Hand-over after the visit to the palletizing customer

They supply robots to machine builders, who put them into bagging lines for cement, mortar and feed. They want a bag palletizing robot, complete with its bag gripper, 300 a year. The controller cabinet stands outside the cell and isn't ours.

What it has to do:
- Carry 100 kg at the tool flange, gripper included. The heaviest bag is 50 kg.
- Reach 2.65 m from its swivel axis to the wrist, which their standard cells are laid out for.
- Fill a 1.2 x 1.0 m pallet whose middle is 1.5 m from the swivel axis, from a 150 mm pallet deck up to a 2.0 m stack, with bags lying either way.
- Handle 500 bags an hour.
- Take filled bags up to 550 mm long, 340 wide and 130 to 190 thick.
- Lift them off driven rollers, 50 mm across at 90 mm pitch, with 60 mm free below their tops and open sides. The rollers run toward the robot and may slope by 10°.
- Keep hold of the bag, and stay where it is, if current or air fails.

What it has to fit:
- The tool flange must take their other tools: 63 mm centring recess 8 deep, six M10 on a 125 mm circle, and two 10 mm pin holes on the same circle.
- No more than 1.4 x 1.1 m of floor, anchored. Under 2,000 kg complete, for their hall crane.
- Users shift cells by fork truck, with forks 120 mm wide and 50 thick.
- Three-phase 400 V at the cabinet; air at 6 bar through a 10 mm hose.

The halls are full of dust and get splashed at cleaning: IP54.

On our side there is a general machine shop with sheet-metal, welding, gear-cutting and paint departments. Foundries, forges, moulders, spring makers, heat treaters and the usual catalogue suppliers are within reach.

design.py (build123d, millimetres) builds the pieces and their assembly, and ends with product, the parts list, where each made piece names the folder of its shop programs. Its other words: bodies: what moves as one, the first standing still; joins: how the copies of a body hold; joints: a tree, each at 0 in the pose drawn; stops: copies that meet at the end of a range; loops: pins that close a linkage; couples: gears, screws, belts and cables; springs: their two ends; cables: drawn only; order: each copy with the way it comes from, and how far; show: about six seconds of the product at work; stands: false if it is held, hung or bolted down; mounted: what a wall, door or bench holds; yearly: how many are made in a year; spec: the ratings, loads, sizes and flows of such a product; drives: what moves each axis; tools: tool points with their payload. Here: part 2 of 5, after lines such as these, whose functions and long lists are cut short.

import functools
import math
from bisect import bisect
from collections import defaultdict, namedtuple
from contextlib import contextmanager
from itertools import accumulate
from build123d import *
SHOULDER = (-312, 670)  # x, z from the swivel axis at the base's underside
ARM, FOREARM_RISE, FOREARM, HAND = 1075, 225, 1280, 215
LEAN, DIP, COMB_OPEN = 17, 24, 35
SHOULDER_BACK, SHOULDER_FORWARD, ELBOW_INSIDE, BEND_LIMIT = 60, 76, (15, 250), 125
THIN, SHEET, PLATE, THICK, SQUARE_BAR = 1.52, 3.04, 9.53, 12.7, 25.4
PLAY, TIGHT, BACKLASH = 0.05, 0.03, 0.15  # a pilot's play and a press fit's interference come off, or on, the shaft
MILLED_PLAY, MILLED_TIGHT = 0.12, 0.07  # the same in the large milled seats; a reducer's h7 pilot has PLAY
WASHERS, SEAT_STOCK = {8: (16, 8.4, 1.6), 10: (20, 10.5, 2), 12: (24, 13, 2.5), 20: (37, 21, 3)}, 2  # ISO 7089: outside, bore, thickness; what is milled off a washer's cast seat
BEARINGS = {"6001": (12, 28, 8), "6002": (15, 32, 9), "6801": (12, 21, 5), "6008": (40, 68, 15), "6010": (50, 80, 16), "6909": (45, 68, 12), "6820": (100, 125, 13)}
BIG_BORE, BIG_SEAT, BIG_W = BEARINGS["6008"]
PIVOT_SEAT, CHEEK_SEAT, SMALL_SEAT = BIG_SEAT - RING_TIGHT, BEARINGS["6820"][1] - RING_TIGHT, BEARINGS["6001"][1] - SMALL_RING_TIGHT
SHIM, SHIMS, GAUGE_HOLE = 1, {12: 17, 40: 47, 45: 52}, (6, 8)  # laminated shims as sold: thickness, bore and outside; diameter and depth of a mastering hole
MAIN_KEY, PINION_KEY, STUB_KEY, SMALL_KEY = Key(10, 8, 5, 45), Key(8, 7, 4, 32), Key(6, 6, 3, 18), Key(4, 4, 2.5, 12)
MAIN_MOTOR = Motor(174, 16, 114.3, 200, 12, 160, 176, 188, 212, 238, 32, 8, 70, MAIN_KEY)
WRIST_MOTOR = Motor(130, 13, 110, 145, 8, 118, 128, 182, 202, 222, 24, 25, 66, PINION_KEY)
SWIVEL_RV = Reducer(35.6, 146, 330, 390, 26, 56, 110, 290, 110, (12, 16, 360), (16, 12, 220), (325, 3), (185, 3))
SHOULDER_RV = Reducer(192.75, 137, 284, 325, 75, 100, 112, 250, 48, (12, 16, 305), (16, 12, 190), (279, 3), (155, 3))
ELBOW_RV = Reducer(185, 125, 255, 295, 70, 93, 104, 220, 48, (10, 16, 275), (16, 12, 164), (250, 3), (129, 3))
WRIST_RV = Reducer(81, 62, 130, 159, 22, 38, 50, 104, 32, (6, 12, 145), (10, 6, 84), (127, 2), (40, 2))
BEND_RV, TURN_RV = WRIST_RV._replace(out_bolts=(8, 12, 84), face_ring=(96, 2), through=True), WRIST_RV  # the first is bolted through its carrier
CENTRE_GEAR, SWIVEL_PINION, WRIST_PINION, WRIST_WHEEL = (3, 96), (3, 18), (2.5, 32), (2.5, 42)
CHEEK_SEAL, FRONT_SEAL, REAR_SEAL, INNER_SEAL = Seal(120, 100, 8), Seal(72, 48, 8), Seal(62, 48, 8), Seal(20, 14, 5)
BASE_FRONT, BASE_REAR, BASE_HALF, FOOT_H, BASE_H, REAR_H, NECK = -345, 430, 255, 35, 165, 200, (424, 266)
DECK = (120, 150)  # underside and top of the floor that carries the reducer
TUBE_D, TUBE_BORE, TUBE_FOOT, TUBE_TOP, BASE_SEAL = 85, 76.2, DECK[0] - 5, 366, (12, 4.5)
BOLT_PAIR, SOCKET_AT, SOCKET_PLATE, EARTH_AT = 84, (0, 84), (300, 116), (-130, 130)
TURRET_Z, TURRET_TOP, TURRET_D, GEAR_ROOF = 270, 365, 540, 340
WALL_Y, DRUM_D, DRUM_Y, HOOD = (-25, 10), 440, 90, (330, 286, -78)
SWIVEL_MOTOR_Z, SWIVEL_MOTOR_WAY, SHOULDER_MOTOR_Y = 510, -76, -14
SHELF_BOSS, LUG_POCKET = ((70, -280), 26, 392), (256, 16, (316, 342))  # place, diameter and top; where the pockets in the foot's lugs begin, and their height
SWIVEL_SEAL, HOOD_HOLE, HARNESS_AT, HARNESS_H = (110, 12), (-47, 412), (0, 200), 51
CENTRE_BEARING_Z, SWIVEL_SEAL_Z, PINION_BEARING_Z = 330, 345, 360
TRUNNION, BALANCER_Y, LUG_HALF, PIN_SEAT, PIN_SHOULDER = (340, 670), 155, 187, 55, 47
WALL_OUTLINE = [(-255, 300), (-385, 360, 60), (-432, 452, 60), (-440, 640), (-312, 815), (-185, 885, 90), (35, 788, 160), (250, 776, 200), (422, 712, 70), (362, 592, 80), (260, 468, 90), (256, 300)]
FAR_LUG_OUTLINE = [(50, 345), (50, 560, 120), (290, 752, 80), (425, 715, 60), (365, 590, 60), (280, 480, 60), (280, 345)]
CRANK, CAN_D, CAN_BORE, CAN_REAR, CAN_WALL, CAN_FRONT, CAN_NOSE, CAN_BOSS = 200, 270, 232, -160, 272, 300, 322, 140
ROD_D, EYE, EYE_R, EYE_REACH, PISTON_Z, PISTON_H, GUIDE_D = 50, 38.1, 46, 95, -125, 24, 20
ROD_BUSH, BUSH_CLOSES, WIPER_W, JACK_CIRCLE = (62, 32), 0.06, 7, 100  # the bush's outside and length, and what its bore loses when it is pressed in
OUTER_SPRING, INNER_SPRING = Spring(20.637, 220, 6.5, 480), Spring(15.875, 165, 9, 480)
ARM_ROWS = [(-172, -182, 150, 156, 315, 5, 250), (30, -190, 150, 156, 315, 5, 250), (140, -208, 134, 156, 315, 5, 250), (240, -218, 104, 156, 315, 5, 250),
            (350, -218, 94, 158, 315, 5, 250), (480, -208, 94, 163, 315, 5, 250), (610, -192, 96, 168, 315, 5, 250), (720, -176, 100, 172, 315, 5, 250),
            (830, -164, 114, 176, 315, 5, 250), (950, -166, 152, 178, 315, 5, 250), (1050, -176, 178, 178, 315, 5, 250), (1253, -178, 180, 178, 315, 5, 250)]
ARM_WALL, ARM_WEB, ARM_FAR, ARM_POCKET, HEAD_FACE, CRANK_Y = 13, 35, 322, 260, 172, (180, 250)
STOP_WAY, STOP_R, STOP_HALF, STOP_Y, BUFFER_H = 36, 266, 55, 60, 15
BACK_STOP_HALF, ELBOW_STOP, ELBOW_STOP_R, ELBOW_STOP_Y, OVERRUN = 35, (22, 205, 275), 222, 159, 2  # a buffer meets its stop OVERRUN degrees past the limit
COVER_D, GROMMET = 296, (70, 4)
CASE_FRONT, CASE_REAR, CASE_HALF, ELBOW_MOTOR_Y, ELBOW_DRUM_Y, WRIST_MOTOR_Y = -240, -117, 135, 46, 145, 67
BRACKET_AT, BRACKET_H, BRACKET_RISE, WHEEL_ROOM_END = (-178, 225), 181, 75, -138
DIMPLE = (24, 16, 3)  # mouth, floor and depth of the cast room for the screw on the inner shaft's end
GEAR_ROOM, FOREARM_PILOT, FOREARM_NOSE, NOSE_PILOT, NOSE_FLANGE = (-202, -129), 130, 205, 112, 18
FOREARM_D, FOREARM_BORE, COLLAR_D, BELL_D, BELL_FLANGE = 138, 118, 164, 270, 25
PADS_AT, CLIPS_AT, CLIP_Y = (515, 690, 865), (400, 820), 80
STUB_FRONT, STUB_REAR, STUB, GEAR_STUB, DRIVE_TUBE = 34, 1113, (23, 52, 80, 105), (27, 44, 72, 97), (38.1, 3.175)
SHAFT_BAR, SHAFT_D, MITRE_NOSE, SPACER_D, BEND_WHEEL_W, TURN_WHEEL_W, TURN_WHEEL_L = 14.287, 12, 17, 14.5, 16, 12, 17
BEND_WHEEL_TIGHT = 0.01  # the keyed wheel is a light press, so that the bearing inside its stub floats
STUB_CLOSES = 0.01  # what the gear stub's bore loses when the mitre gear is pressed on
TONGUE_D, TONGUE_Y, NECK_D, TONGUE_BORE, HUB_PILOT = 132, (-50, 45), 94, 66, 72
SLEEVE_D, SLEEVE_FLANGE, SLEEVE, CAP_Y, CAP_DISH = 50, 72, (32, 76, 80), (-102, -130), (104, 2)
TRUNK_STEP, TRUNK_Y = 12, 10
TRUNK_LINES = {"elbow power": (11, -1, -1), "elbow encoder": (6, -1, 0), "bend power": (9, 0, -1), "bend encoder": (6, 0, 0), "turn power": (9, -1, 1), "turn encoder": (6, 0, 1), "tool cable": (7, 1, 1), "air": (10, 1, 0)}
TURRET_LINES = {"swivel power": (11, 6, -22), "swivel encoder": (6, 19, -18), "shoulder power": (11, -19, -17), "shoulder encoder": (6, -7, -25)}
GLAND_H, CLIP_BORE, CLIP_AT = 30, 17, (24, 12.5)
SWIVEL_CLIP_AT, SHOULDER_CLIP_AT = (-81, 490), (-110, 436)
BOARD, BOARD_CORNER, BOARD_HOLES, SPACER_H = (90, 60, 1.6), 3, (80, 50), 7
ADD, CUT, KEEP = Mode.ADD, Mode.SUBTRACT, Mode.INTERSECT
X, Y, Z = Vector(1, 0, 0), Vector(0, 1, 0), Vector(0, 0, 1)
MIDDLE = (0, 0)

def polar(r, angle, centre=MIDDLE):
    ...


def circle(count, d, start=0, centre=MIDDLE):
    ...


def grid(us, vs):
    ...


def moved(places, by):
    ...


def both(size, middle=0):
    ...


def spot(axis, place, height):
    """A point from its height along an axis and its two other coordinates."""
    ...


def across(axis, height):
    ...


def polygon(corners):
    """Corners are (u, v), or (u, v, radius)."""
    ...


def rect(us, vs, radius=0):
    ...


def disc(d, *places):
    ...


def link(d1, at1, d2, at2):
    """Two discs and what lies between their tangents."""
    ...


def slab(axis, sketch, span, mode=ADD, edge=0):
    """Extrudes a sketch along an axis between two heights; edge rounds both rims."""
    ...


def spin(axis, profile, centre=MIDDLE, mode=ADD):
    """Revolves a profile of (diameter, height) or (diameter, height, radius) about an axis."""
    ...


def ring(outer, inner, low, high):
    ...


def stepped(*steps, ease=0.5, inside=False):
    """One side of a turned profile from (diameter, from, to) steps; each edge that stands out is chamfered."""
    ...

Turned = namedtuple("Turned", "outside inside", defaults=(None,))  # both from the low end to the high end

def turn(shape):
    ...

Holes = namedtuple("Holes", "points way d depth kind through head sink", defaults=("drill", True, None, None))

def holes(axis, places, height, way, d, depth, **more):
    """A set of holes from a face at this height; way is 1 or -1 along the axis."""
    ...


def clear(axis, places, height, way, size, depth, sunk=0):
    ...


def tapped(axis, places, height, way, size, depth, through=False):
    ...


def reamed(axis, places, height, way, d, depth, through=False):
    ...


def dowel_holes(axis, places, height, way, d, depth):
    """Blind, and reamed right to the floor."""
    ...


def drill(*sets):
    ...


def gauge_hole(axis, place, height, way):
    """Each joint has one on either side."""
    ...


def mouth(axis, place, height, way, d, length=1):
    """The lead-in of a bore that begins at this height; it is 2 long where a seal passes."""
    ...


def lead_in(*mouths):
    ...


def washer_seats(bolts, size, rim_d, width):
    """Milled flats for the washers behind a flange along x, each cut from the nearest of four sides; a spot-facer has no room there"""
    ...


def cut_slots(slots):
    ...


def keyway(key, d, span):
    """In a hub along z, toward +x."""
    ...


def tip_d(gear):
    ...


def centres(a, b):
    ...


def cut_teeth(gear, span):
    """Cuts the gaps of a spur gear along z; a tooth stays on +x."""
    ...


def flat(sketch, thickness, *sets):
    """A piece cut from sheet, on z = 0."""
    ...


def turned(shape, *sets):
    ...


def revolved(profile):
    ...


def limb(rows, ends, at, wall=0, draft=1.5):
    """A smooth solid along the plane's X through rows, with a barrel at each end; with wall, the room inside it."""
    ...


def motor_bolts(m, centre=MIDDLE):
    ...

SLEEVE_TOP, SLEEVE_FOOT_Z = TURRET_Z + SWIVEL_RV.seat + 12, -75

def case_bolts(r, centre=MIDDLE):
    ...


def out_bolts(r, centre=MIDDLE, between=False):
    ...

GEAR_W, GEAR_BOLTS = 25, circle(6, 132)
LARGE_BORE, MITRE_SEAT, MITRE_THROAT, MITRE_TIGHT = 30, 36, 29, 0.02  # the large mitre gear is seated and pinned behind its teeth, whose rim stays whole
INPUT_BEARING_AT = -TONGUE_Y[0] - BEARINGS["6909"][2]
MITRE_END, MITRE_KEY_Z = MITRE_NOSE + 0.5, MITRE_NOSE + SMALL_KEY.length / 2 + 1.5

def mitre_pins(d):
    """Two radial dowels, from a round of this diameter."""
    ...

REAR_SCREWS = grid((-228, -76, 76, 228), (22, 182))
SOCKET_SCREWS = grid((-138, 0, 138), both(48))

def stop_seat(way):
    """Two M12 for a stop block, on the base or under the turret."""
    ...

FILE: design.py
REAR_COVER_HOLES = clear("z", REAR_SCREWS, SHEET, -1, 6, SHEET)
SOCKETS = {"Power socket": ((-82, 0), 54), "Signal socket": ((-22, 0), 40), "Air bulkhead": ((108, -17), 20), "Drain bulkhead": ((108, 17), 20)}  # place on the plate and the thread's size
BACKUP_BOARD_AT = (50, 0)


def rear_cover_outline():
    return rect(both(BASE_HALF - 6), (5, REAR_H - 2), 4)


def make_rear_cover():
    return flat(rear_cover_outline(), SHEET, REAR_COVER_HOLES)


def board_screws(at, upright=False):
    u, v = BOARD_HOLES[::-1 if upright else 1]
    return grid(both(u / 2, at[0]), both(v / 2, at[1]))


SOCKET_PLATE_HOLES = clear("z", SOCKET_SCREWS, SHEET, -1, 6, SHEET), tapped("z", board_screws(BACKUP_BOARD_AT), 0, 1, 3, SHEET, through=True)


def socket_plate_outline():
    return rect(both(SOCKET_PLATE[0] / 2), both(SOCKET_PLATE[1] / 2), 6) - [disc(d + 0.4, at) for at, d in SOCKETS.values()]


def make_socket_plate():
    return flat(socket_plate_outline(), SHEET, *SOCKET_PLATE_HOLES)


def make_socket(d):
    """A round panel socket, or an air bulkhead: the panel's outer face is z = 0."""
    with BuildPart() as part:
        spin("z", [(0, -16), (d, -16), (d, 0), (d + 8, 0), (d + 8, 4), (d, 4), (d, 22), (d - 5, 22), (d - 5, 6), (0, 6)])
        slab("z", rect((d / 2 - 4, d / 2 - 2), both(1.5)), (6, 20))  # key
    return part.part


def make_drain_cap():
    d = SOCKETS["Drain bulkhead"][1] - 0.4
    return revolved([(0, 22), (d, 22), (d, 8), (d + 4, 8), (d + 4, 24, 2), (0, 24)])


def make_socket_nut(d):
    with BuildPart() as part:
        with BuildSketch():
            RegularPolygon(d / 2 + 3, 8, major_radius=False, rotation=22.5)
            Circle(d / 2, mode=CUT)
        extrude(amount=5)
    return part.part


def board_outline():
    return rect(both(BOARD[0] / 2), both(BOARD[1] / 2), BOARD_CORNER)


def make_board():
    return flat(board_outline(), BOARD[2], holes("z", board_screws(MIDDLE), BOARD[2], -1, 3.2, BOARD[2]))


BATTERY_HOLES = clear("z", grid([0], both(64)), 4, -1, 5, 4)


def make_battery_box():
    with BuildPart() as part:
        slab("z", rect(both(24), both(72), 8), (0, 4))
        slab("z", rect(both(24), both(56), 8), (0, 20), edge=3)
        drill(BATTERY_HOLES)
    return part.part


def make_earth_lug():
    with BuildPart() as part:
        slab("z", link(12, MIDDLE, 7, (0, -20)) - disc(6.4), (0, 1))
        slab("y", disc(6, (0, 3)), (-24, -12))
    return part.part


CABLE_TUBE = Turned([*stepped((88, TUBE_FOOT, DECK[0]), (TUBE_D + MILLED_TIGHT, DECK[0], DECK[1]), (TUBE_D - 0.1, DECK[1] + 2, TUBE_TOP))[:-2], (TUBE_D - 0.1, TUBE_TOP - 7), (TUBE_D - 5, TUBE_TOP)],  # a taper spreads the lip seal
                    stepped((TUBE_BORE, TUBE_FOOT, TUBE_TOP), inside=True))


def make_cable_tube():
    return turned(CABLE_TUBE)


def trunk_holes(middle=MIDDLE, side=1):
    """They are 0.3 under the lines that they grip."""
    return [disc(d - 0.3, (middle[0] + side * u * TRUNK_STEP, middle[1] + v * TRUNK_STEP)) for d, u, v in TRUNK_LINES.values()]


def make_harness_gland():
    """It shuts the cable tube and clamps every line at the fixed end of the swivel's twist; drawn as its screws swell it."""
    return flat(disc(TUBE_BORE + 0.6) - trunk_holes((0, TRUNK_Y)) - [disc(d - 0.3, (x, y)) for d, x, y in TURRET_LINES.values()], GLAND_H)


def make_tube_bush():
    """It keeps the cables off the tube's upper edge."""
    return revolved([(TUBE_BORE - 3, -14), (TUBE_BORE + 0.1, -14), (TUBE_BORE + 0.1, 0), (TUBE_D - 3, 0), (TUBE_D - 3, 4, 1), (TUBE_BORE - 5, 4, 4), (TUBE_BORE - 5, -8)])


# ================================================================ turret
SWIVEL_MOTOR_AT = polar(centres(CENTRE_GEAR, SWIVEL_PINION), SWIVEL_MOTOR_WAY)
SPIGOT_TOP, SHOULDER_FLOOR = TURRET_Z + SWIVEL_RV.seat + 2, DRUM_Y - SHOULDER_RV.seat - 2
LUG_FACES, PIN_BOLTS = both(LUG_HALF, BALANCER_Y), 76
NOSE_WAY, BACK_NOSE, FOOT_LUGS = SHOULDER_FORWARD + OVERRUN + STOP_WAY, BACK_STOP_HALF + BUFFER_H, (18, 218)
CENTRE_SEAT, PINION_BORE = (BEARINGS["6820"][1], CENTRE_BEARING_Z + BEARINGS["6820"][2] + 0.3), (BEARINGS["6010"][1], PINION_BEARING_Z - 1, PINION_BEARING_Z + 19)  # both rings have end float
CLAMP_SCREWS = grid(both(38), [0])
# Grease is pressed right through each main reducer: the swivel's from these ports in the roof to the drain in the base,
# the shoulder's and the elbow's from a nipple in the lower arm's web to the ports beside the motor
TURRET_PORTS = tapped("z", [(-70, 120), (135, -50)], TURRET_TOP, -1, 8, TURRET_TOP - GEAR_ROOF, True), tapped("y", circle(2, 210, 90, SHOULDER), SHOULDER_MOTOR_Y, 1, 8, SHOULDER_FLOOR - SHOULDER_MOTOR_Y, True)
TURRET_HOLES = [*TURRET_PORTS, tapped("z", moved(CLAMP_SCREWS, HARNESS_AT), TURRET_TOP, -1, 6, 11), tapped("z", case_bolts(SWIVEL_RV), TURRET_Z, 1, 12, 23), tapped("y", case_bolts(SHOULDER_RV, SHOULDER), DRUM_Y, -1, 12, 29),
                tapped("y", motor_bolts(MAIN_MOTOR, SHOULDER), SHOULDER_MOTOR_Y, 1, 12, 17),
                tapped("z", motor_bolts(MAIN_MOTOR, SWIVEL_MOTOR_AT), SWIVEL_MOTOR_Z, -1, 12, 17),
                *(tapped("y", circle(4, PIN_BOLTS, 45, TRUNNION), y, way, 6, 15) for y, way in zip(LUG_FACES, (1, -1))),
                tapped("y", [SWIVEL_CLIP_AT, SHOULDER_CLIP_AT], WALL_Y[0], 1, 6, 13), tapped("z", [SHELF_BOSS[0]], SHELF_BOSS[2], -1, 8, 16),
                tapped("z", stop_seat(FOOT_LUGS[0]), TURRET_Z + 3, 1, 12, 20), gauge_hole("y", (0, 290), TURRET_D / 2, -1), gauge_hole("x", (68, SHOULDER[1]), SHOULDER[0] - DRUM_D / 2, 1)]
TURRET_MOUTHS = {"under": [mouth("z", MIDDLE, TURRET_Z, 1, SWIVEL_RV.body, 2), mouth("z", MIDDLE, CENTRE_BEARING_Z, 1, CENTRE_SEAT[0]), mouth("z", MIDDLE, CENTRE_SEAT[1], 1, SWIVEL_SEAL[0])],
                 "top": [mouth("z", SWIVEL_MOTOR_AT, SWIVEL_MOTOR_Z, -1, MAIN_MOTOR.pilot), mouth("z", SWIVEL_MOTOR_AT, PINION_BORE[2], -1, PINION_BORE[0])],
                 "far": [mouth("y", SHOULDER, DRUM_Y, -1, SHOULDER_RV.body, 2), mouth("y", TRUNNION, LUG_FACES[1], -1, PIN_SEAT)],
                 "near": [mouth("y", SHOULDER, SHOULDER_MOTOR_Y, 1, MAIN_MOTOR.pilot), mouth("y", TRUNNION, LUG_FACES[0], 1, PIN_SEAT)]}


@functools.cache
def turret_casting(stock=0):
    mx, my = SWIVEL_MOTOR_AT
    with BuildPart() as part:
        # web and nose under the drum, then the wall and the drum itself
        slab("y", polygon([(-436, 500), (-380, 362, 60), (-250, 302), (-90, 340), (-90, 600)]) - polygon([(-408, 500), (-362, 382, 30), (-270, 340, 20), (-112, 372, 20), (-112, 560)]), (0, 82))
        slab("y", (Pos(*SHOULDER) * Rot(0, 0, NOSE_WAY)) * polygon([(-70, 190), (-70, 292, 8), (-100, 292, 12), (-150, 150)]), (25, 84), edge=5)
        slab("y", (Pos(*SHOULDER) * Rot(0, 0, -SHOULDER_BACK - OVERRUN)) * polygon([(BACK_NOSE, 170), (BACK_NOSE, 292, 8), (BACK_NOSE + 30, 292, 12), (BACK_NOSE + 80, 130)]), (0, 84), edge=5)  # the back stop
        slab("y", polygon(WALL_OUTLINE), WALL_Y, edge=9)
        spin("y", [(0, WALL_Y[0] + 1), (318, WALL_Y[0] + 1), (DRUM_D, 50, 30), (DRUM_D, DRUM_Y - 3, 10), (334, DRUM_Y - 3), (334, DRUM_Y + stock), (0, DRUM_Y + stock)], SHOULDER)
        hood = (disc(HOOD[0]) - disc(HOOD[1])) & polygon([(200, 0), (200, 200), (-200, 200), (-200, 70), (0, 0)])
        slab("y", Pos(*SHOULDER) * (hood + rect((HOOD[1] / 2, HOOD[0] / 2), (TURRET_TOP - 25 - SHOULDER[1], 0))), (HOOD[2], 0), edge=7)
        slab("z", polygon([(-235, -70), (-60, -20), (-235, -20)]), (788, 806), edge=4)
        slab("y", rect((241, 318), (730, 752), 9), (-38, 0), edge=4)
        # foot, shelf and the motor's column
        spin("z", [(0, TURRET_Z - stock), (400, TURRET_Z - stock), (400, TURRET_Z + 3), (TURRET_D, TURRET_Z + 3, 10), (TURRET_D, 302, 10), (506, 318, 20), (490, TURRET_TOP, 14), (0, TURRET_TOP)])
        slab("z", polygon([(-170, -150), (-110, -292, 20), (232, -318, 14), (240, -80), (0, -80)]), (346, TURRET_TOP + 3), edge=5)
        slab("x", polygon([(-300, 350), (-185, 350), (-185, 290), (-205, 290)]), (160, 182), edge=4)
        for way in FOOT_LUGS:
            slab("z", Rot(0, 0, way) * rect((220, 282), both(34), 12), (282, 352), edge=5)
            for side in (1, -1):
                slab("z", Rot(0, 0, way) * rect((LUG_POCKET[0], 300), (side * LUG_POCKET[1], side * 50), 5), LUG_POCKET[2], CUT)
        spin("z", [(0, TURRET_TOP), (SHELF_BOSS[1] + 4, TURRET_TOP), (*SHELF_BOSS[1:], 3), (0, SHELF_BOSS[2])], SHELF_BOSS[0])
        loft([Plane.XY.offset(z) * rect(both(half, mx), both(half, my), 26) for z, half in ((TURRET_TOP - 10, 86), (SWIVEL_MOTOR_Z - 12, 80))])
        slab("z", rect(both(92, mx), both(92, my), 14), (SWIVEL_MOTOR_Z - 22, SWIVEL_MOTOR_Z + stock))
        # the balancer's cradle
        slab("z", polygon([(52, 0), (278, 0), (278, 330), (52, 330)]), (346, TURRET_TOP + 3))
        slab("x", rect((0, 320), (347, 494), 6), (252, 279), edge=5)
        slab("y", polygon(FAR_LUG_OUTLINE), (2 * BALANCER_Y - WALL_Y[1], 2 * BALANCER_Y - WALL_Y[0]), edge=9)
        for y, way in zip(LUG_FACES, (1, -1)):
            spin("y", [(0, y - way * stock), (106, y - way * stock), (106, y), (120, y + way * 12), (120, y + way * 36), (0, y + way * 36)], TRUNNION)
        slab("y", disc(PIN_SEAT - 2 * stock, TRUNNION), both(LUG_HALF + 10, BALANCER_Y), CUT)
        # seats and hollows
        spin("y", [(0, -30), (272, -30), (266, SHOULDER_MOTOR_Y + 3), (244, SHOULDER_MOTOR_Y + 3), (244, SHOULDER_MOTOR_Y - stock), (MAIN_MOTOR.pilot - 2 * stock, SHOULDER_MOTOR_Y - stock),
                   (MAIN_MOTOR.pilot - 2 * stock, SHOULDER_FLOOR), (SHOULDER_RV.body - 2 * stock, SHOULDER_FLOOR), (SHOULDER_RV.body - 2 * stock, DRUM_Y + 10), (0, DRUM_Y + 10)], SHOULDER, CUT)
        slab("x", disc(40, HOOD_HOLE), (-180, -140), CUT)
        spin("y", [(350, DRUM_Y), (350, 28, 6), (404, 60, 6), (404, DRUM_Y)], SHOULDER, CUT)
        spin("z", [(0, 250), (SWIVEL_RV.body - 2 * stock, 250), (SWIVEL_RV.body - 2 * stock, SPIGOT_TOP), (310, SPIGOT_TOP), (310, GEAR_ROOF, 4), (160, GEAR_ROOF, 4), (152, CENTRE_BEARING_Z),
                   (CENTRE_SEAT[0] - 2 * stock, CENTRE_BEARING_Z), (CENTRE_SEAT[0] - 2 * stock, CENTRE_SEAT[1]), (SWIVEL_SEAL[0] - 2 * stock, CENTRE_SEAT[1]),
                   (SWIVEL_SEAL[0] - 2 * stock, SWIVEL_SEAL_Z + SWIVEL_SEAL[1]), (98, SWIVEL_SEAL_Z + SWIVEL_SEAL[1]), (98, 450, 20), (0, 450)], mode=CUT)
        spin("z", [(414, 260), (414, 343, 8), (460, 343, 8), (474, 300), (500, 260)], mode=CUT)
        slab("z", disc(72, polar(212, SWIVEL_MOTOR_WAY)), (292, 346))
        spin("z", [(0, 303), (70, 303, 4), (70, PINION_BORE[1]), (PINION_BORE[0] - 2 * stock, PINION_BORE[1]), (PINION_BORE[0] - 2 * stock, PINION_BORE[2]), (124, PINION_BORE[2], 10), (124, 490, 3),
                   (MAIN_MOTOR.pilot - 2 * stock, 490), (MAIN_MOTOR.pilot - 2 * stock, 520), (0, 520)], SWIVEL_MOTOR_AT, CUT)
    return part.part


def make_turret():
    with BuildPart() as part:
        add(turret_casting())
        drill(*TURRET_HOLES)
        lead_in(*sum(TURRET_MOUTHS.values(), []))
    return part.part


CLAMP_FOOT = clear("z", CLAMP_SCREWS, 3, -1, 6, 3)


def make_harness_clamp():
    with BuildPart() as part:
        slab("y", rect(both(46), (0, 3)) + rect(both(8), (0, HARNESS_H)) + disc(58, (0, HARNESS_H)) - disc(48, (0, HARNESS_H)), both(12))
        drill(CLAMP_FOOT)
    return part.part


def make_harness_bracket():
    """The same clamp on an arm, with the harness along z."""
    with BuildPart() as part:
        slab("y", rect(both(46), (0, 3)) + rect(both(6), (0, BRACKET_H)), both(12))
        slab("z", rect(both(6), (-BRACKET_RISE, 12)) + disc(58, (0, -BRACKET_RISE)) - disc(48, (0, -BRACKET_RISE)), both(12, BRACKET_H))
        drill(CLAMP_FOOT)
    return part.part


CENTRE_BLANK = Turned(stepped((tip_d(CENTRE_GEAR), 0, GEAR_W)), stepped((SWIVEL_RV.bore, 0, 12), (250, 12, GEAR_W), inside=True))
CENTRE_HOLES = clear("z", GEAR_BOLTS, 12, -1, 8, 12)


def make_centre_gear():
    with BuildPart() as part:
        turn(CENTRE_BLANK)
        cut_teeth(CENTRE_GEAR, (0, GEAR_W))
        drill(CENTRE_HOLES)
    return part.part


# The swivel pinion, in its motor's coordinates. Its own bearing, 48 from the mesh, leaves the motor's shaft 0.95 kN of the 2 kN peak tooth force.
PINION_END, PINION_TOP, PINION_SOCKET = SLEEVE_TOP - 2 - SWIVEL_MOTOR_Z, -MAIN_MOTOR.shoulder, -MAIN_MOTOR.reach - 8
PINION_TEETH, PINION_SEAT, PINION_NECK = (PINION_END, PINION_END + GEAR_W + 4), PINION_END + 26, 46
PINION_SHANK, PINION_JOURNAL = BEARINGS["6010"][0], (PINION_BEARING_Z - SWIVEL_MOTOR_Z, PINION_BEARING_Z - SWIVEL_MOTOR_Z + BEARINGS["6010"][2] + 1)
PINION_COLLAR = PINION_JOURNAL[0] - 4
SWIVEL_BLANK = Turned([*stepped((tip_d(SWIVEL_PINION), *PINION_TEETH)), (PINION_NECK, PINION_TEETH[1]), (PINION_NECK, PINION_COLLAR), (PINION_SHANK + 6, PINION_COLLAR),
                       *stepped((PINION_SHANK + 6, PINION_COLLAR, PINION_JOURNAL[0]), (PINION_SHANK, *PINION_JOURNAL), (PINION_SHANK - 0.5, PINION_JOURNAL[1] + 1, PINION_TOP))[2:]],
                      [(18, PINION_END), (18, PINION_SEAT), (11, PINION_SEAT), (11, PINION_SOCKET), (MAIN_MOTOR.shaft, PINION_SOCKET), (MAIN_MOTOR.shaft, PINION_TOP - 0.5), (MAIN_MOTOR.shaft + 1, PINION_TOP)])
PINION_KEYWAY = (-MAIN_MOTOR.reach + 1, PINION_TOP)
PINION_RELIEF = holes("x", [(0, PINION_KEYWAY[0])], PINION_SHANK / 2, -1, 12, 12)  # the keyway runs out into it


def make_swivel_pinion():
    with BuildPart() as part:
        turn(SWIVEL_BLANK)
        cut_teeth(SWIVEL_PINION, PINION_TEETH)
        drill(PINION_RELIEF)
        keyway(MAIN_KEY, MAIN_MOTOR.shaft, PINION_KEYWAY)
    return part.part


# ================================================================ balancer
CRANK_AT = polar(CRANK, -LEAN, SHOULDER)
SHORTEST, ROD_OUT = TRUNNION[0] - SHOULDER[0] - CRANK, math.dist(TRUNNION, CRANK_AT)
SPRING_LENGTH = CAN_WALL - PISTON_Z - (ROD_OUT - SHORTEST)
CAN_BOLTS = circle(8, 250, 22.5)
CAN_HOLES = tapped("z", CAN_BOLTS, CAN_REAR, 1, 6, 16)
NOSE_D, TRUNNION_FLOOR = 100, CAN_BOSS - BIG_W

CAN_PORT = tapped("x", [(0, CAN_NOSE - WIPER_W - 5)], NOSE_D / 2, -1, 8, (NOSE_D - ROD_BUSH[0]) / 2, True)  # fills the grease room between the rod's bush and its wiper
CAN_MOUTHS = [mouth("y", MIDDLE, side * CAN_BOSS, -side, PIVOT_SEAT) for side in (1, -1)]


@functools.cache
def can_casting(stock=0):
    bush = ROD_BUSH[0] - 2 * stock
    with BuildPart() as part:
        spin("z", [(0, CAN_REAR - stock), (CAN_D, CAN_REAR - stock), (CAN_D, CAN_FRONT, 22), (NOSE_D, CAN_FRONT, 4), (NOSE_D, CAN_NOSE + stock), (0, CAN_NOSE + stock)])
        slab("y", disc(96), both(CAN_BOSS + stock))
        for side in (1, -1):
            spin("y", [(0, side * 100), (BIG_SEAT - 8, side * 100), (BIG_SEAT - 8, side * TRUNNION_FLOOR), (PIVOT_SEAT - 2 * stock, side * TRUNNION_FLOOR), (PIVOT_SEAT - 2 * stock, side * 150), (0, side * 150)], mode=CUT)
        spin("z", [(0, CAN_REAR - 10), (CAN_BORE, CAN_REAR - 10), (CAN_BORE, CAN_WALL, 5), (bush, CAN_WALL), (bush, CAN_NOSE + 10), (0, CAN_NOSE + 10)], mode=CUT)
    return part.part


def make_balancer_can():
    with BuildPart() as part:
        add(can_casting())
        drill(CAN_HOLES, CAN_PORT)
        lead_in(*CAN_MOUTHS, mouth("z", MIDDLE, CAN_NOSE, -1, ROD_BUSH[0]))
    return part.part


COVER_RIM, COVER_CROWN, GUIDE_FOOT = CAN_REAR - 14, CAN_REAR - 40, CAN_REAR + 2
CAN_COVER = Turned([(148, COVER_CROWN), (158, COVER_CROWN + 5), (160, COVER_CROWN + 12), (222, COVER_CROWN + 14), (236, COVER_RIM), (CAN_D - 7, COVER_RIM), (CAN_D, COVER_RIM + 6),
                    (CAN_D, CAN_REAR), (CAN_BORE - 2, CAN_REAR), (CAN_BORE - 2, GUIDE_FOOT - 1), (CAN_BORE - 4, GUIDE_FOOT)])
CAN_COVER_HOLES = clear("z", CAN_BOLTS, COVER_RIM, 1, 6, 14, sunk=6), tapped("z", [MIDDLE], GUIDE_FOOT, -1, 16, 26), holes("z", [(0, 50)], GUIDE_FOOT, -1, 5, GUIDE_FOOT - COVER_CROWN)  # the last is a vent
# Two M12 x 80 screws in place of the plugs jack the piston forward and hold the springs, while the pins go in or come out
JACK_HOLES = tapped("z", circle(2, JACK_CIRCLE), COVER_CROWN, 1, 12, GUIDE_FOOT - COVER_CROWN, through=True)


def make_can_cover():
    return turned(CAN_COVER, *CAN_COVER_HOLES, JACK_HOLES)


GUIDE_STEPS = (16, -22, -5), (13, -5, 0), (GUIDE_D - 0.06, 0, 222)
GUIDE_PIN = Turned(stepped(*GUIDE_STEPS, ease=1))


def make_guide_pin():
    return turned(GUIDE_PIN)


# The rod and what it carries lie along z from the middle of the eye, backward.
PISTON_FACE = PISTON_Z - SHORTEST
ROD_END, ROD_STUD, ROD_THREADS, GUIDE_DEPTH = PISTON_FACE - PISTON_H, 34, ((42, 2), (24, 2)), 222
ROD = Turned(stepped((42, ROD_END, PISTON_FACE - 5), (39, PISTON_FACE - 5, PISTON_FACE), (ROD_D - PLAY, PISTON_FACE, -EYE_REACH), (21, -EYE_REACH, 5 - EYE_REACH), (24, 5 - EYE_REACH, ROD_STUD - EYE_REACH), ease=1))
ROD_BORE = reamed("z", [MIDDLE], ROD_END, 1, GUIDE_D, GUIDE_DEPTH)
PISTON = Turned(stepped((CAN_BORE - 6, 0, PISTON_H), (INNER_SPRING.outer - 2 * INNER_SPRING.wire - 4, PISTON_H, PISTON_H + 10), ease=1), [(42, 0), (42, PISTON_H), (ROD_D + 2, PISTON_H), (ROD_D + 2, PISTON_H + 10)])
EYE_THREAD = Holes([Vector(-EYE_REACH, 0, EYE / 2)], X, 24, ROD_STUD + 4)
ROD_VENT = holes("x", [(0, ROD_END + GUIDE_DEPTH - 3)], ROD_D / 2, -1, 3, (ROD_D - GUIDE_D) / 2 + 1)
# The springs twist as they work, so a set screw locks each of the rod's threads.
PISTON_LOCK = holes("x", [(0, PISTON_H + 5)], PISTON.outside[-2][0] / 2, -1, 6, 26, through=False), tapped("x", [(0, PISTON_H + 5)], PISTON.outside[-2][0] / 2 - 26, -1, 5, 13, through=True)
EYE_LOCK = tapped("z", [(20 - EYE_REACH, 0)], EYE, -1, 6, 8, through=True)


def make_balancer_rod():
    return turned(ROD, ROD_BORE, ROD_VENT)


def make_piston():
    return turned(PISTON, *PISTON_LOCK)


EYE_FLOOR = EYE / 2 - BIG_W
EYE_MOUTH = mouth("z", MIDDLE, EYE, -1, PIVOT_SEAT)


def eye_outline():
    return disc(2 * EYE_R) + rect((-EYE_REACH, 0), both(25), 2)


def make_rod_eye():
    with BuildPart() as part:
        slab("z", eye_outline(), (0, EYE))
        spin("z", [(0, 0), (BIG_SEAT - 6, 0), (BIG_SEAT - 6, EYE_FLOOR), (PIVOT_SEAT, EYE_FLOOR), (PIVOT_SEAT, EYE), (0, EYE)], mode=CUT)
        drill(EYE_THREAD._replace(through=False), EYE_THREAD._replace(d=22, depth=ROD_STUD + 8, through=False), EYE_LOCK)
        lead_in(EYE_MOUTH)
    return part.part


ROD_BUSH_SHAPE = Turned(stepped((ROD_BUSH[0] + MILLED_TIGHT, 0, ROD_BUSH[1])), stepped((ROD_D + BUSH_CLOSES + 0.02, 0, ROD_BUSH[1]), inside=True))  # 0.07 of play once it is pressed in


def make_rod_bush():
    return turned(ROD_BUSH_SHAPE)


def pin(shank, reach, tip):
    """A flanged pin; the flange bears on z = 0, and the shoulder at reach on a bearing's inner ring."""
    return Turned(stepped((96, -10, 0), (PIN_SEAT - PLAY, 0, shank), (PIN_SHOULDER, shank, reach), (BIG_BORE, reach, reach + tip), ease=1))


# Sealed ball bearings carry the balancer, two in the eye and one at each trunnion: 7.4 kN each at most, against a static rating of 11.6.
TRUNNION_PIN, CRANK_PIN = pin(LUG_HALF - CAN_BOSS - 4, LUG_HALF - CAN_BOSS, BIG_W + 1), pin(CRANK_Y[1] - CRANK_Y[0], CRANK_Y[1] - BALANCER_Y - BIG_W, 2 * BIG_W + 1)
PIN_FACE = (0, 0, -10)
PIN_HOLES = clear("z", circle(4, PIN_BOLTS, 45), PIN_FACE[2], 1, 6, 10, sunk=6)
PIN_JACKS = tapped("z", circle(2, PIN_BOLTS), PIN_FACE[2], 1, 8, 10, through=True)  # two M8 screws in these jack the pin out of its bearing


def make_trunnion_pin():
    return turned(TRUNNION_PIN, PIN_HOLES, PIN_JACKS)


def make_crank_pin():
    return turned(CRANK_PIN, PIN_HOLES, PIN_JACKS)


def make_spring(spring):
    return revolved(ring(spring.outer, spring.outer - 2 * spring.wire, 0, SPRING_LENGTH))


# ================================================================ lower arm: z runs from the shoulder to the elbow
HEAD_AT = (0, ARM)
HUB_SEAT, HEAD_SEAT = DRUM_Y - SHOULDER_RV.seat + SHOULDER_RV.length, ELBOW_DRUM_Y - ELBOW_RV.seat + ELBOW_RV.length
ARM_ENDS = (MIDDLE, HUB_SEAT, SHOULDER_RV), (HEAD_AT, HEAD_SEAT, ELBOW_RV)
STOP_PLACE = Rot(0, -STOP_WAY, 0)
BUFFER_HOLE = Holes([(STOP_PLACE * Pos(-STOP_HALF, STOP_Y, STOP_R)).position], X.rotate(Axis.Y, -STOP_WAY), 10, 20, "tap", False)
BACK_BUFFER_HOLE, ELBOW_BUFFER_HOLE = tapped("x", [(STOP_Y, STOP_R)], BACK_STOP_HALF, -1, 10, 20), tapped("x", [(ELBOW_STOP_Y, ARM - ELBOW_STOP_R)], -ELBOW_STOP[0], 1, 8, 20)
COVER_BOLTS, BOLT_LAND, RING_LAND = (6, COVER_D - 18, 30), 28, 18
WEB_DISH, NIPPLE_R = 12, 42
NIPPLE_HOLES = [tapped("y", [(0, at[1] + side * NIPPLE_R)], seat + ARM_WEB - WEB_DISH, -1, 8, 15, through=True) for (at, seat, _), side in zip(ARM_ENDS, (-1, 1))]  # behind the covers
ARM_HOLES = [*(clear("y", out_bolts(r, at), seat + ARM_WEB, -1, 16, ARM_WEB) for at, seat, r in ARM_ENDS),
             tapped("y", [p for at, *_ in ARM_ENDS for p in circle(*COVER_BOLTS, at)], ARM_FAR, -1, 6, 13), tapped("y", circle(4, PIN_BOLTS, 45, (CRANK, 0)), CRANK_Y[1], -1, 6, 15), BUFFER_HOLE,
             BACK_BUFFER_HOLE, ELBOW_BUFFER_HOLE, *NIPPLE_HOLES, gauge_hole("x", (250, 0), -190, 1), gauge_hole("x", (250, ARM), 180, -1)]
ARM_MOUTHS = [mouth("y", at, seat - 5, 1, r.carrier) for at, seat, r in ARM_ENDS], mouth("y", (CRANK, 0), CRANK_Y[1], -1, PIN_SEAT)


@functools.cache
def arm_skin(wall=0):
    return limb(ARM_ROWS, (168, 178), Plane((0, 0, 0), Z, Y), wall)


@functools.cache
def arm_casting(stock=0):
    with BuildPart() as rib:
        slab("y", polygon([(-178, 120), (-192, 300, 200), (-160, 620), (64, 620), (64, 470, 60), (0, 385, 120), (-4, 180), (-90, 185, 100)]), (90, 210))
        slab("x", polygon([(210, 100), (150, 100), (104, 215, 30), (104, 270, 150), (152, 410, 400), (186, 620), (210, 620)]), both(250), KEEP)
    with BuildPart() as room:
        add(arm_skin(ARM_WALL))
        for at, seat, _ in ARM_ENDS:
            slab("y", disc(COVER_D - 14, at), (100, seat + ARM_WEB + 4), CUT)
            slab("y", disc(COVER_D - 6, at), (ARM_FAR - 24, ARM_FAR + 10), CUT)
        slab("y", disc(340, HEAD_AT), (100, HEAD_SEAT + 9), CUT)
    with BuildPart() as part:
        add(arm_skin())
        add(rib.part)
        for at, *_ in ARM_ENDS:
            slab("y", disc(COVER_D + 2, at), (260, ARM_FAR + stock))
        slab("y", Rot(0, 0, STOP_WAY) * rect(both(STOP_HALF), (232, 300), 8), (STOP_Y - 28, 200), edge=6)
        slab("y", rect(both(BACK_STOP_HALF), (232, 300), 8), (STOP_Y - 28, 200), edge=6)
        slab("y", rect(both(ELBOW_STOP[0]), [ARM - r for r in ELBOW_STOP[1:]], 6), (ELBOW_STOP_Y - 13, 186))
        slab("y", link(106, (CRANK, 0), 158, (70, 0)), (CRANK_Y[0], CRANK_Y[1] - 3), edge=6)
        slab("y", disc(PIN_BOLTS + 20, (CRANK, 0)), (CRANK_Y[1] - 10, CRANK_Y[1] + stock))
        spin("y", [(0, HUB_SEAT - 5), (280, HUB_SEAT - 5, 3), (284, 210), (0, 210)])
        spin("y", [(0, HEAD_FACE), (332, HEAD_FACE, 8), (336, HEAD_SEAT + 30), (0, HEAD_SEAT + 30)], HEAD_AT)
        add(room.part, mode=CUT)
        for at, seat, r in ARM_ENDS:
            (inner, outer), web = both(BOLT_LAND, r.out_bolts[2]), seat + ARM_WEB
            spin("y", [(0, web - WEB_DISH), (inner - 20, web - WEB_DISH), (inner, web - 2), (inner, web + stock), (outer, web + stock), (outer, web - 2), (ARM_POCKET, web - 2, 6), (ARM_POCKET, ARM_FAR + 10), (0, ARM_FAR + 10)], at, CUT)
            spin("y", [(0, seat - 8), (r.carrier - 2 * stock, seat - 8), (r.carrier - 2 * stock, seat - stock), (inner - RING_LAND, seat - stock), (inner - RING_LAND, seat + 2), (inner - RING_LAND - 16, seat + 8), (0, seat + 8)], at, CUT)
        spin("y", [(0, 160), (304, 160), (302, HEAD_SEAT - 5, 6), (0, HEAD_SEAT - 5)], HEAD_AT, CUT)
        slab("y", disc(PIN_SEAT - 2 * stock, (CRANK, 0)), (CRANK_Y[0] - 1, CRANK_Y[1] + 10), CUT)
    return part.part


def make_lower_arm():
    with BuildPart() as part:
        add(arm_casting())
        drill(*ARM_HOLES)
        lead_in(*ARM_MOUTHS[0], ARM_MOUTHS[1])
    return part.part


ARM_COVER_HOLES = clear("z", circle(*COVER_BOLTS), SHEET, -1, 6, SHEET)


def arm_cover_outline():
    return disc(COVER_D) - disc(GROMMET[0])


def make_arm_cover():
    return flat(arm_cover_outline(), SHEET, ARM_COVER_HOLES)


def make_grommet():
    """Split, so that it closes round the lines; the cover's hole squeezes it, and it seals and grips each of them."""
    d, lip = GROMMET
    with BuildPart() as part:
        spin("z", [(0, -lip), (d + lip, -lip), (d + 2 * lip, 0), (d + 2, 0), (d + 2, SHEET), (d + 2 * lip, SHEET), (d + lip, SHEET + lip), (0, SHEET + lip)])
        slab("z", Sketch() + trunk_holes(side=-1), (-lip, SHEET + lip), CUT)
    return part.part


def make_buffer(d, stud):
    return revolved([(0, -16), (stud, -16), (stud, 0), (d, 0), (d - 4, BUFFER_H, 3), (0, BUFFER_H)])


# ================================================================ elbow housing: the forearm leaves toward -x
FOREARM_AT, ELBOW_FLOOR = (0, FOREARM_RISE), ELBOW_DRUM_Y - ELBOW_RV.seat - 2
WRIST_MOTORS_AT = grid(both(WRIST_MOTOR_Y), [FOREARM_RISE + math.sqrt(centres(WRIST_PINION, WRIST_WHEEL) ** 2 - WRIST_MOTOR_Y ** 2)])
BELL_BOLTS, BELL_DOWEL, NOSE_DOWEL = (8, 224, 22.5), (0, -112), (73, 0)  # the dowels keep the bend axis parallel to the elbow's
MOTOR_PAD = (WRIST_MOTORS_AT[0][1] - 66, WRIST_MOTORS_AT[0][1] + 66)
ELBOW_PORTS = (tapped("y", circle(2, 216, 90), ELBOW_MOTOR_Y + 6, 1, 8, ELBOW_FLOOR - ELBOW_MOTOR_Y - 6, True), tapped("x", [(0, FOREARM_RISE - 40)], CASE_REAR - 6, -1, 8, CASE_REAR - 6 - WHEEL_ROOM_END, True),
               tapped("y", [(BRACKET_AT[0], WRIST_MOTORS_AT[0][1])], CASE_HALF + 4, -1, 8, 23, True))
ELBOW_HOLES = [*ELBOW_PORTS, tapped("y", case_bolts(ELBOW_RV), ELBOW_DRUM_Y, -1, 10, 25), tapped("y", motor_bolts(MAIN_MOTOR), ELBOW_MOTOR_Y, 1, 12, 17),
               tapped("x", [p for at in WRIST_MOTORS_AT for p in motor_bolts(WRIST_MOTOR, at)], CASE_REAR, -1, 8, 14), tapped("y", moved(CLAMP_SCREWS, BRACKET_AT), CASE_HALF + 4, -1, 6, 11),
               tapped("x", circle(*BELL_BOLTS, FOREARM_AT), CASE_FRONT, 1, 12, 23), dowel_holes("x", moved([BELL_DOWEL], FOREARM_AT), CASE_FRONT, 1, 10, 10), gauge_hole("x", (125, 0), 152, -1)]
ELBOW_MOUTHS = {"far": [mouth("y", MIDDLE, ELBOW_DRUM_Y, -1, ELBOW_RV.body, 2)], "near": [mouth("y", MIDDLE, ELBOW_MOTOR_Y, 1, MAIN_MOTOR.pilot)],
                "front": [mouth("x", FOREARM_AT, CASE_FRONT, 1, FOREARM_PILOT)], "rear": [mouth("x", at, CASE_REAR, -1, WRIST_MOTOR.pilot) for at in WRIST_MOTORS_AT]}


@functools.cache
def elbow_casting(stock=0):
    top = MOTOR_PAD[1] + 6
    with BuildPart() as part:
        slab("x", polygon([(-CASE_HALF - 4, top, 22), (CASE_HALF + 4, top, 22), (CASE_HALF + 4, -110, 14), (-112, -110, 14), (-112, 130, 60), (-CASE_HALF - 4, 195, 60)]), (CASE_FRONT + 3, CASE_REAR - 6), edge=7)
        crown = polygon([(BELL_D / 2 - 2, CASE_FRONT - 2), (158, CASE_FRONT + 28, 60), (196, CASE_REAR - 24), (220, CASE_REAR - 24), (220, CASE_FRONT - 2)])
        revolve(Plane(spot("x", FOREARM_AT, 0), Y, -Z) * crown, Axis(spot("x", FOREARM_AT, 0), X), 180, mode=CUT)
        slab("x", disc(BELL_D - 2, FOREARM_AT), (CASE_FRONT - stock, CASE_FRONT + 30))
        slab("x", rect(both(CASE_HALF - 1), MOTOR_PAD, 10), (CASE_REAR - 20, CASE_REAR + stock))
        slab("y", polygon([(-140, 190), (10, 150), (60, 0), (20, -160), (-140, -112)]), (78, 136), edge=6)
        loft([across("x", x) * rect(ys, zs, 8) for x, ys, zs in ((-215, (-110, 137), (-118, -90)), (-140, (-110, 137), (-140, -108)), (42, (108, 142), (-204, -120)))], ruled=True)
        loft([across("x", x) * rect(ys, zs, 8) for x, ys, zs in ((-135, (30, 137), (176, 204)), (18, (104, 140), (120, 192)))], ruled=True)
        spin("y", [(0, ELBOW_MOTOR_Y + 6), (270, ELBOW_MOTOR_Y + 6, 12), (304, 90, 20), (304, ELBOW_DRUM_Y + stock), (0, ELBOW_DRUM_Y + stock)])
        slab("y", rect(both(88), both(88), 14), (ELBOW_MOTOR_Y - stock, ELBOW_MOTOR_Y + 12))
        for z in (30, -76):
            slab("y", rect((-226, -160), both(11, z), 8), (-121, -100), edge=3)
        horn = ELBOW_STOP[0] + BUFFER_H  # it stops the forearm as it folds
        slab("y", (Rot(0, 0, ELBOW_INSIDE[0] - OVERRUN) * rect((-ELBOW_STOP_R - 8, -ELBOW_STOP_R + 18), (horn, horn + 40), 5)) & rect((CASE_FRONT + 4, 0), both(100)), (CASE_HALF - 10, ELBOW_STOP_Y + 12))
        # gear room, hollow and seats
        slab("x", disc(FOREARM_PILOT - 6, FOREARM_AT), (GEAR_ROOM[0], WHEEL_ROOM_END), CUT)
        spin("x", [(0, WHEEL_ROOM_END), (DIMPLE[0], WHEEL_ROOM_END), (DIMPLE[1], WHEEL_ROOM_END + DIMPLE[2]), (0, WHEEL_ROOM_END + DIMPLE[2])], FOREARM_AT, CUT)
        slab("x", disc(100, *WRIST_MOTORS_AT), GEAR_ROOM, CUT)
        slab("x", disc(FOREARM_PILOT - 2 * stock, FOREARM_AT), (CASE_FRONT - 10, GEAR_ROOM[0]), CUT)
        slab("x", disc(WRIST_MOTOR.pilot - 2 * stock, *WRIST_MOTORS_AT), (GEAR_ROOM[1], CASE_REAR + 10), CUT)
        slab("x", polygon([(-98, -94, 12), (124, -94, 12), (124, 146, 12), (62, 146, 8), (58, 104, 8), (-62, 104, 8), (-98, 92, 12)]), (CASE_FRONT + 17, -156), CUT)
        slab("x", rect((-98, 40), (-94, 148), 12), (GEAR_ROOM[0] - 4, CASE_REAR - 20), CUT)
        slab("y", rect((-218, -161), (44, 110), 26) + disc(54, (-189, -60)), (100, 150), CUT)
        spin("y", [(0, 40), (MAIN_MOTOR.pilot - 2 * stock, 40), (MAIN_MOTOR.pilot - 2 * stock, ELBOW_FLOOR), (ELBOW_RV.body - 2 * stock, ELBOW_FLOOR), (ELBOW_RV.body - 2 * stock, 160), (0, 160)], mode=CUT)
    return part.part


def make_elbow_housing():
    with BuildPart() as part:
        add(elbow_casting())
        drill(*ELBOW_HOLES)
        lead_in(*sum(ELBOW_MOUTHS.values(), []))
    return part.part


# ================================================================ forearm and wrist housing: x runs back from the wrist's centre
BELL_FACE, NOSE_BOLTS = FOREARM + CASE_FRONT, circle(6, 146, 30)
# The drive tube is located at its mitre gear, between a shoulder and a circlip; its rear bearing floats by FLOAT each way.
FRONT_SEAT, REAR_SEAT, FLOAT = STUB_FRONT + GEAR_STUB[0] + SHIM, STUB_REAR - STUB[1], 1
FOREARM_END, RETAINER_BOLTS = REAR_SEAT + BIG_W + FLOAT, circle(4, 82, 45)
REAR_SEAL_AT = REAR_SEAT - FLOAT - REAR_SEAL.width - 1  # on the dry side of the bearing
BELL_HOLES = clear("x", circle(*BELL_BOLTS), BELL_FACE - BELL_FLANGE, 1, 12, BELL_FLANGE)
BELL_SEATS = washer_seats(BELL_HOLES, 12, BELL_D, 12)
COLLAR_PORT = tapped("y", [(258, 0)], -COLLAR_D / 2, 1, 12, 13, True)  # shows whether a seal has let oil into the forearm
FOREARM_HOLES = [tapped("x", RETAINER_BOLTS, FOREARM_END, -1, 5, 11), clear("x", circle(*BELL_BOLTS), BELL_FACE, -1, 12, BELL_FLANGE), tapped("x", NOSE_BOLTS, FOREARM_NOSE, 1, 8, 18),
                 tapped("z", grid(PADS_AT, [0]), CLIP_Y, -1, 8, 12), tapped("y", grid(CLIPS_AT, [0]), CLIP_Y, -1, 6, 13), COLLAR_PORT,
                 dowel_holes("x", [BELL_DOWEL], BELL_FACE, -1, 10, 11), dowel_holes("x", [NOSE_DOWEL], FOREARM_NOSE, 1, 6, 9)]
FOREARM_MOUTHS = mouth("x", MIDDLE, FOREARM_NOSE, 1, NOSE_PILOT), mouth("x", MIDDLE, FOREARM_END, -1, BIG_SEAT), mouth("x", MIDDLE, REAR_SEAT - FLOAT, -1, REAR_SEAL.outside)


def scallops(d, places):
    """Room for screws' heads, open outward."""
    return Sketch([link(d, (u, v), 1.4 * d, (1.4 * u, 1.4 * v)).face() for u, v in places])


@functools.cache
def forearm_casting(stock=0):
    nose, face, end, pilot = FOREARM_NOSE - stock, BELL_FACE + stock, FOREARM_END + stock, FOREARM_PILOT - MILLED_PLAY + 2 * stock
    with BuildPart() as part:
        spin("x", [(0, nose), (COLLAR_D, nose), (COLLAR_D, 276, 8), (FOREARM_D, 290, 10), (FOREARM_D + 4, 945, 40), (232, 982, 30), (BELL_D, 1018, 20), (BELL_D, face), (pilot, face), (pilot, end), (0, end)])
        for x in PADS_AT:
            slab("z", rect(both(20, x), both(15), 9), (50, CLIP_Y))
        slab("y", disc(28, *grid(CLIPS_AT, [0])), (50, CLIP_Y))
        slab("x", scallops(27, circle(*BELL_BOLTS)), (920, BELL_FACE - BELL_FLANGE - SEAT_STOCK), CUT)
        spin("x", [(0, 150), (NOSE_PILOT - 2 * stock, 150), (NOSE_PILOT - 2 * stock, FOREARM_NOSE + 10), (NOSE_PILOT - 6, FOREARM_NOSE + 10), (NOSE_PILOT - 6, 222, 6), (138, 244, 10), (138, 264, 10), (FOREARM_BORE, 282, 10),
                   (FOREARM_BORE + 2, 954, 30), (172, 986, 16), (172, 1022, 12), (104, 1026, 8), (102, 1042, 6), (REAR_SEAL.outside - 6, 1045), (REAR_SEAL.outside - 6, REAR_SEAL_AT), (REAR_SEAL.outside - 2 * stock, REAR_SEAL_AT),
                   (REAR_SEAL.outside - 2 * stock, REAR_SEAT - FLOAT), (BIG_SEAT - 2 * stock, REAR_SEAT - FLOAT), (BIG_SEAT - 2 * stock, end + 10), (0, end + 10)], mode=CUT)
    return part.part


def make_forearm():
    with BuildPart() as part:
        add(forearm_casting())
        cut_slots(BELL_SEATS)
        drill(*FOREARM_HOLES)
        lead_in(*FOREARM_MOUTHS)
    return part.part


RETAINER_HOLES = clear("z", RETAINER_BOLTS, SHEET, -1, 5, SHEET)


def retainer_outline():
    return disc(96) - disc(BIG_SEAT - 8)


def make_bearing_retainer():  # shuts the floating bearing in
    return flat(retainer_outline(), SHEET, RETAINER_HOLES)


CLIP_HOLE = clear("z", [MIDDLE], 3, -1, 6, 3)


def make_cable_clip():
    """Its rubber lining grips two lines that lie side by side."""
    with BuildPart() as part:
        slab("x", rect((-8, CLIP_AT[0]), (0, 3)) + disc(2 * CLIP_AT[1], CLIP_AT) - disc(CLIP_BORE, CLIP_AT), both(8))
        drill(CLIP_HOLE)
    return part.part


HUB_BOLTS, NOSE_SPIGOT = circle(6, 85, 30), 8
CIRCLIP, CIRCLIP_AT, SEAT_MOUTH = (71, 2.5, 2.65), FRONT_SEAT + BIG_W, FRONT_SEAT + BIG_W + 8  # DIN 472, 68: the groove's diameter, the ring's and the groove's width
SEAL_MOUTH, FRONT_SHOULDER = SEAT_MOUTH + FRONT_SEAL.width + 2, (63, FRONT_SEAT - 5)  # the large mitre gear passes through the shoulder
TONGUE_PORT = tapped("z", [MIDDLE], TONGUE_D / 2, -1, 8, (TONGUE_D - TONGUE_BORE) / 2, True)  # oil goes in here, to the mitre gears and the bend reducer, and is drained at the cap
TONGUE_MOUTHS = mouth("y", MIDDLE, TONGUE_Y[0] - 3, 1, WRIST_RV.carrier), mouth("y", MIDDLE, TONGUE_Y[0], 1, BEARINGS["6909"][1]), mouth("y", MIDDLE, TONGUE_Y[1], -1, HUB_PILOT)
NOSE_HOLES = clear("x", NOSE_BOLTS, FOREARM_NOSE - NOSE_FLANGE, 1, 8, NOSE_FLANGE)
NOSE_SEATS = washer_seats(NOSE_HOLES, 8, COLLAR_D, 9)
TONGUE_HOLES = [NOSE_HOLES, tapped("y", out_bolts(BEND_RV, between=True), TONGUE_Y[0], 1, 8, 15), tapped("y", HUB_BOLTS, TONGUE_Y[1], -1, 6, 16),
                TONGUE_PORT, dowel_holes("x", [NOSE_DOWEL], FOREARM_NOSE, -1, 6, 8), gauge_hole("x", (20, 0), -TONGUE_D / 2, 1)]


@functools.cache
def tongue_casting(stock=0):
    (near, far), face, pilot = TONGUE_Y, FOREARM_NOSE + stock, NOSE_PILOT - MILLED_PLAY + 2 * stock
    seat, throat = BEARINGS["6909"][1] - 2 * stock, TONGUE_BORE - 2
    with BuildPart() as part:
        spin("x", [(0, 30), (NECK_D - 12, 30), (NECK_D - 10, 66, 10), (NECK_D + 2, 82, 6), (NECK_D + 2, 100, 6), (NECK_D - 2, 108, 6), (NECK_D - 2, 150, 8), (138, 160, 24),
                   (COLLAR_D, 192, 24), (COLLAR_D, face), (pilot, face), (pilot, face + NOSE_SPIGOT), (0, face + NOSE_SPIGOT)])
        slab("x", scallops(19, NOSE_BOLTS), (140, FOREARM_NOSE - NOSE_FLANGE - SEAT_STOCK), CUT)
        spin("y", [(0, near - 3), (120, near - 3), (TONGUE_D, near + 4, 4), (TONGUE_D, far - 2, 6), (104, far - 2), (104, far + stock), (0, far + stock)])
        spin("y", [(0, -60), (WRIST_RV.carrier - 2 * stock, -60), (WRIST_RV.carrier - 2 * stock, near - stock), (seat, near - stock), (seat, -INPUT_BEARING_AT), (throat, -INPUT_BEARING_AT), (throat, 4 - INPUT_BEARING_AT), (TONGUE_BORE, 4 - INPUT_BEARING_AT),
                   (TONGUE_BORE, far - 8), (HUB_PILOT - 2 * stock, far - 8), (HUB_PILOT - 2 * stock, 60), (0, 60)], mode=CUT)
        shoulder, bearing_seat, seal_seat = (d - 2 * stock for d in (FRONT_SHOULDER[0], BIG_SEAT, FRONT_SEAL.outside))
        spin("x", [(0, 0), (TONGUE_BORE - 1, 0), (TONGUE_BORE - 1, FRONT_SHOULDER[1]), (shoulder, FRONT_SHOULDER[1]), (shoulder, FRONT_SEAT), (bearing_seat, FRONT_SEAT), (bearing_seat, SEAT_MOUTH), (seal_seat, SEAT_MOUTH), (seal_seat, SEAL_MOUTH),
                   (FRONT_SEAL.outside + 3, SEAL_MOUTH), (FRONT_SEAL.outside + 3, 160, 10), (NOSE_PILOT - 16, 176, 10), (NOSE_PILOT - 16, 230), (0, 230)], mode=CUT)
    return part.part


def make_wrist_housing():
    with BuildPart() as part:
        add(tongue_casting())
        cut_slots(NOSE_SEATS)
        drill(*TONGUE_HOLES)
        spin("x", ring(CIRCLIP[0], BIG_SEAT - 1, CIRCLIP_AT, CIRCLIP_AT + CIRCLIP[2]), mode=CUT)
        lead_in(*TONGUE_MOUTHS, mouth("x", MIDDLE, SEAT_MOUTH, -1, BIG_SEAT), mouth("x", MIDDLE, SEAL_MOUTH, -1, FRONT_SEAL.outside))
    return part.part


def make_circlip():
    return flat(disc(CIRCLIP[0]) - disc(BIG_SEAT - 8) - rect((0, BIG_SEAT), both(7)), CIRCLIP[1])


# ---- the wrist's drive train
TUBE_ID = DRIVE_TUBE[0] - 2 * DRIVE_TUBE[1]
TUBE_SPAN, PAIR_DEPTH = (STUB_FRONT + GEAR_STUB[2], STUB_REAR - STUB[2]), 52  # each stub holds two bearings of the inner shaft
TURN_WHEEL_AT = STUB_REAR + 4
INNER_SPAN, CROSS_SPAN = ((MITRE_END, wheel + TURN_WHEEL_L - 0.5) for wheel in (TURN_WHEEL_AT, SLEEVE[2]))
INNER_JOURNALS, CROSS_JOURNALS = (STUB_FRONT + PAIR_DEPTH, STUB_REAR - PAIR_DEPTH + 2), (SLEEVE[0] + 10, SLEEVE[2] - 8)
PAIR_SPACER = PAIR_DEPTH - 2 * BEARINGS["6001"][2]
FRONT_PAIR, REAR_PAIR = (STUB_FRONT, INNER_JOURNALS[0] - BEARINGS["6001"][2]), (INNER_JOURNALS[1], INNER_JOURNALS[1] + PAIR_SPACER + BEARINGS["6801"][2])
SEAL_DEPTH, SEAL_TRACK = PAIR_DEPTH + INNER_SEAL.width + 1, 10  # the floor of the inner seal in each stub, and the length of its track on the inner shaft


def stub_shape(nose, steps, seat):
    """The welded tube is straightened, and nose, journal, seal track and bore are then ground true at both ends. Tapers lead the seal's lip onto its track."""
    track = [(FRONT_SEAL.bore - 3, steps[1]), (FRONT_SEAL.bore, steps[1] + 3), (FRONT_SEAL.bore, steps[2] - 3), (FRONT_SEAL.bore - 3, steps[2])]
    return Turned([*stepped((nose, 0, steps[0]), (BIG_BORE, *steps[:2]))[:-2], (BIG_BORE, steps[1]), *track, (TUBE_ID - 0.1, steps[2]), *stepped((TUBE_ID - 0.1, *steps[2:]))[2:]],
                  stepped((seat, 0, PAIR_DEPTH), (INNER_SEAL.outside, PAIR_DEPTH, SEAL_DEPTH), (17, SEAL_DEPTH, steps[3]), inside=True, ease=0.3))


GEAR_STUB_SEAT = SMALL_SEAT + STUB_CLOSES
STUB_SHAPE, GEAR_STUB_SHAPE = stub_shape(LARGE_BORE + BEND_WHEEL_TIGHT, STUB, BEARINGS["6801"][1]), stub_shape(MITRE_SEAT + MITRE_TIGHT, GEAR_STUB, GEAR_STUB_SEAT)
STUB_PINS = [h._replace(points=[h.points[0] - Z * STUB_FRONT]) for h in mitre_pins(MITRE_SEAT)]
STEADY_GROOVE, STEADY_AT = (21, 12.8, 17.2), sum(TUBE_SPAN) / 2  # a dowel in the tube's wall stands in the groove
STEADY = Turned(stepped((TUBE_ID - 0.3, 0, 30), ease=1), [(SPACER_D, 0), (SPACER_D, 30)])
STEADY_PIN = reamed("x", [(0, STEADY_AT)], DRIVE_TUBE[0] / 2, -1, 4, DRIVE_TUBE[1] + 0.5, through=True)
# Spacers join the inner rings, so that no thrust or screw's pull goes through the balls.
SPACERS = {"Pair spacer": (FRONT_PAIR[0] + BEARINGS["6001"][2], FRONT_PAIR[1]), "Rear spacer": (REAR_PAIR[1] + 5, TURN_WHEEL_AT)}
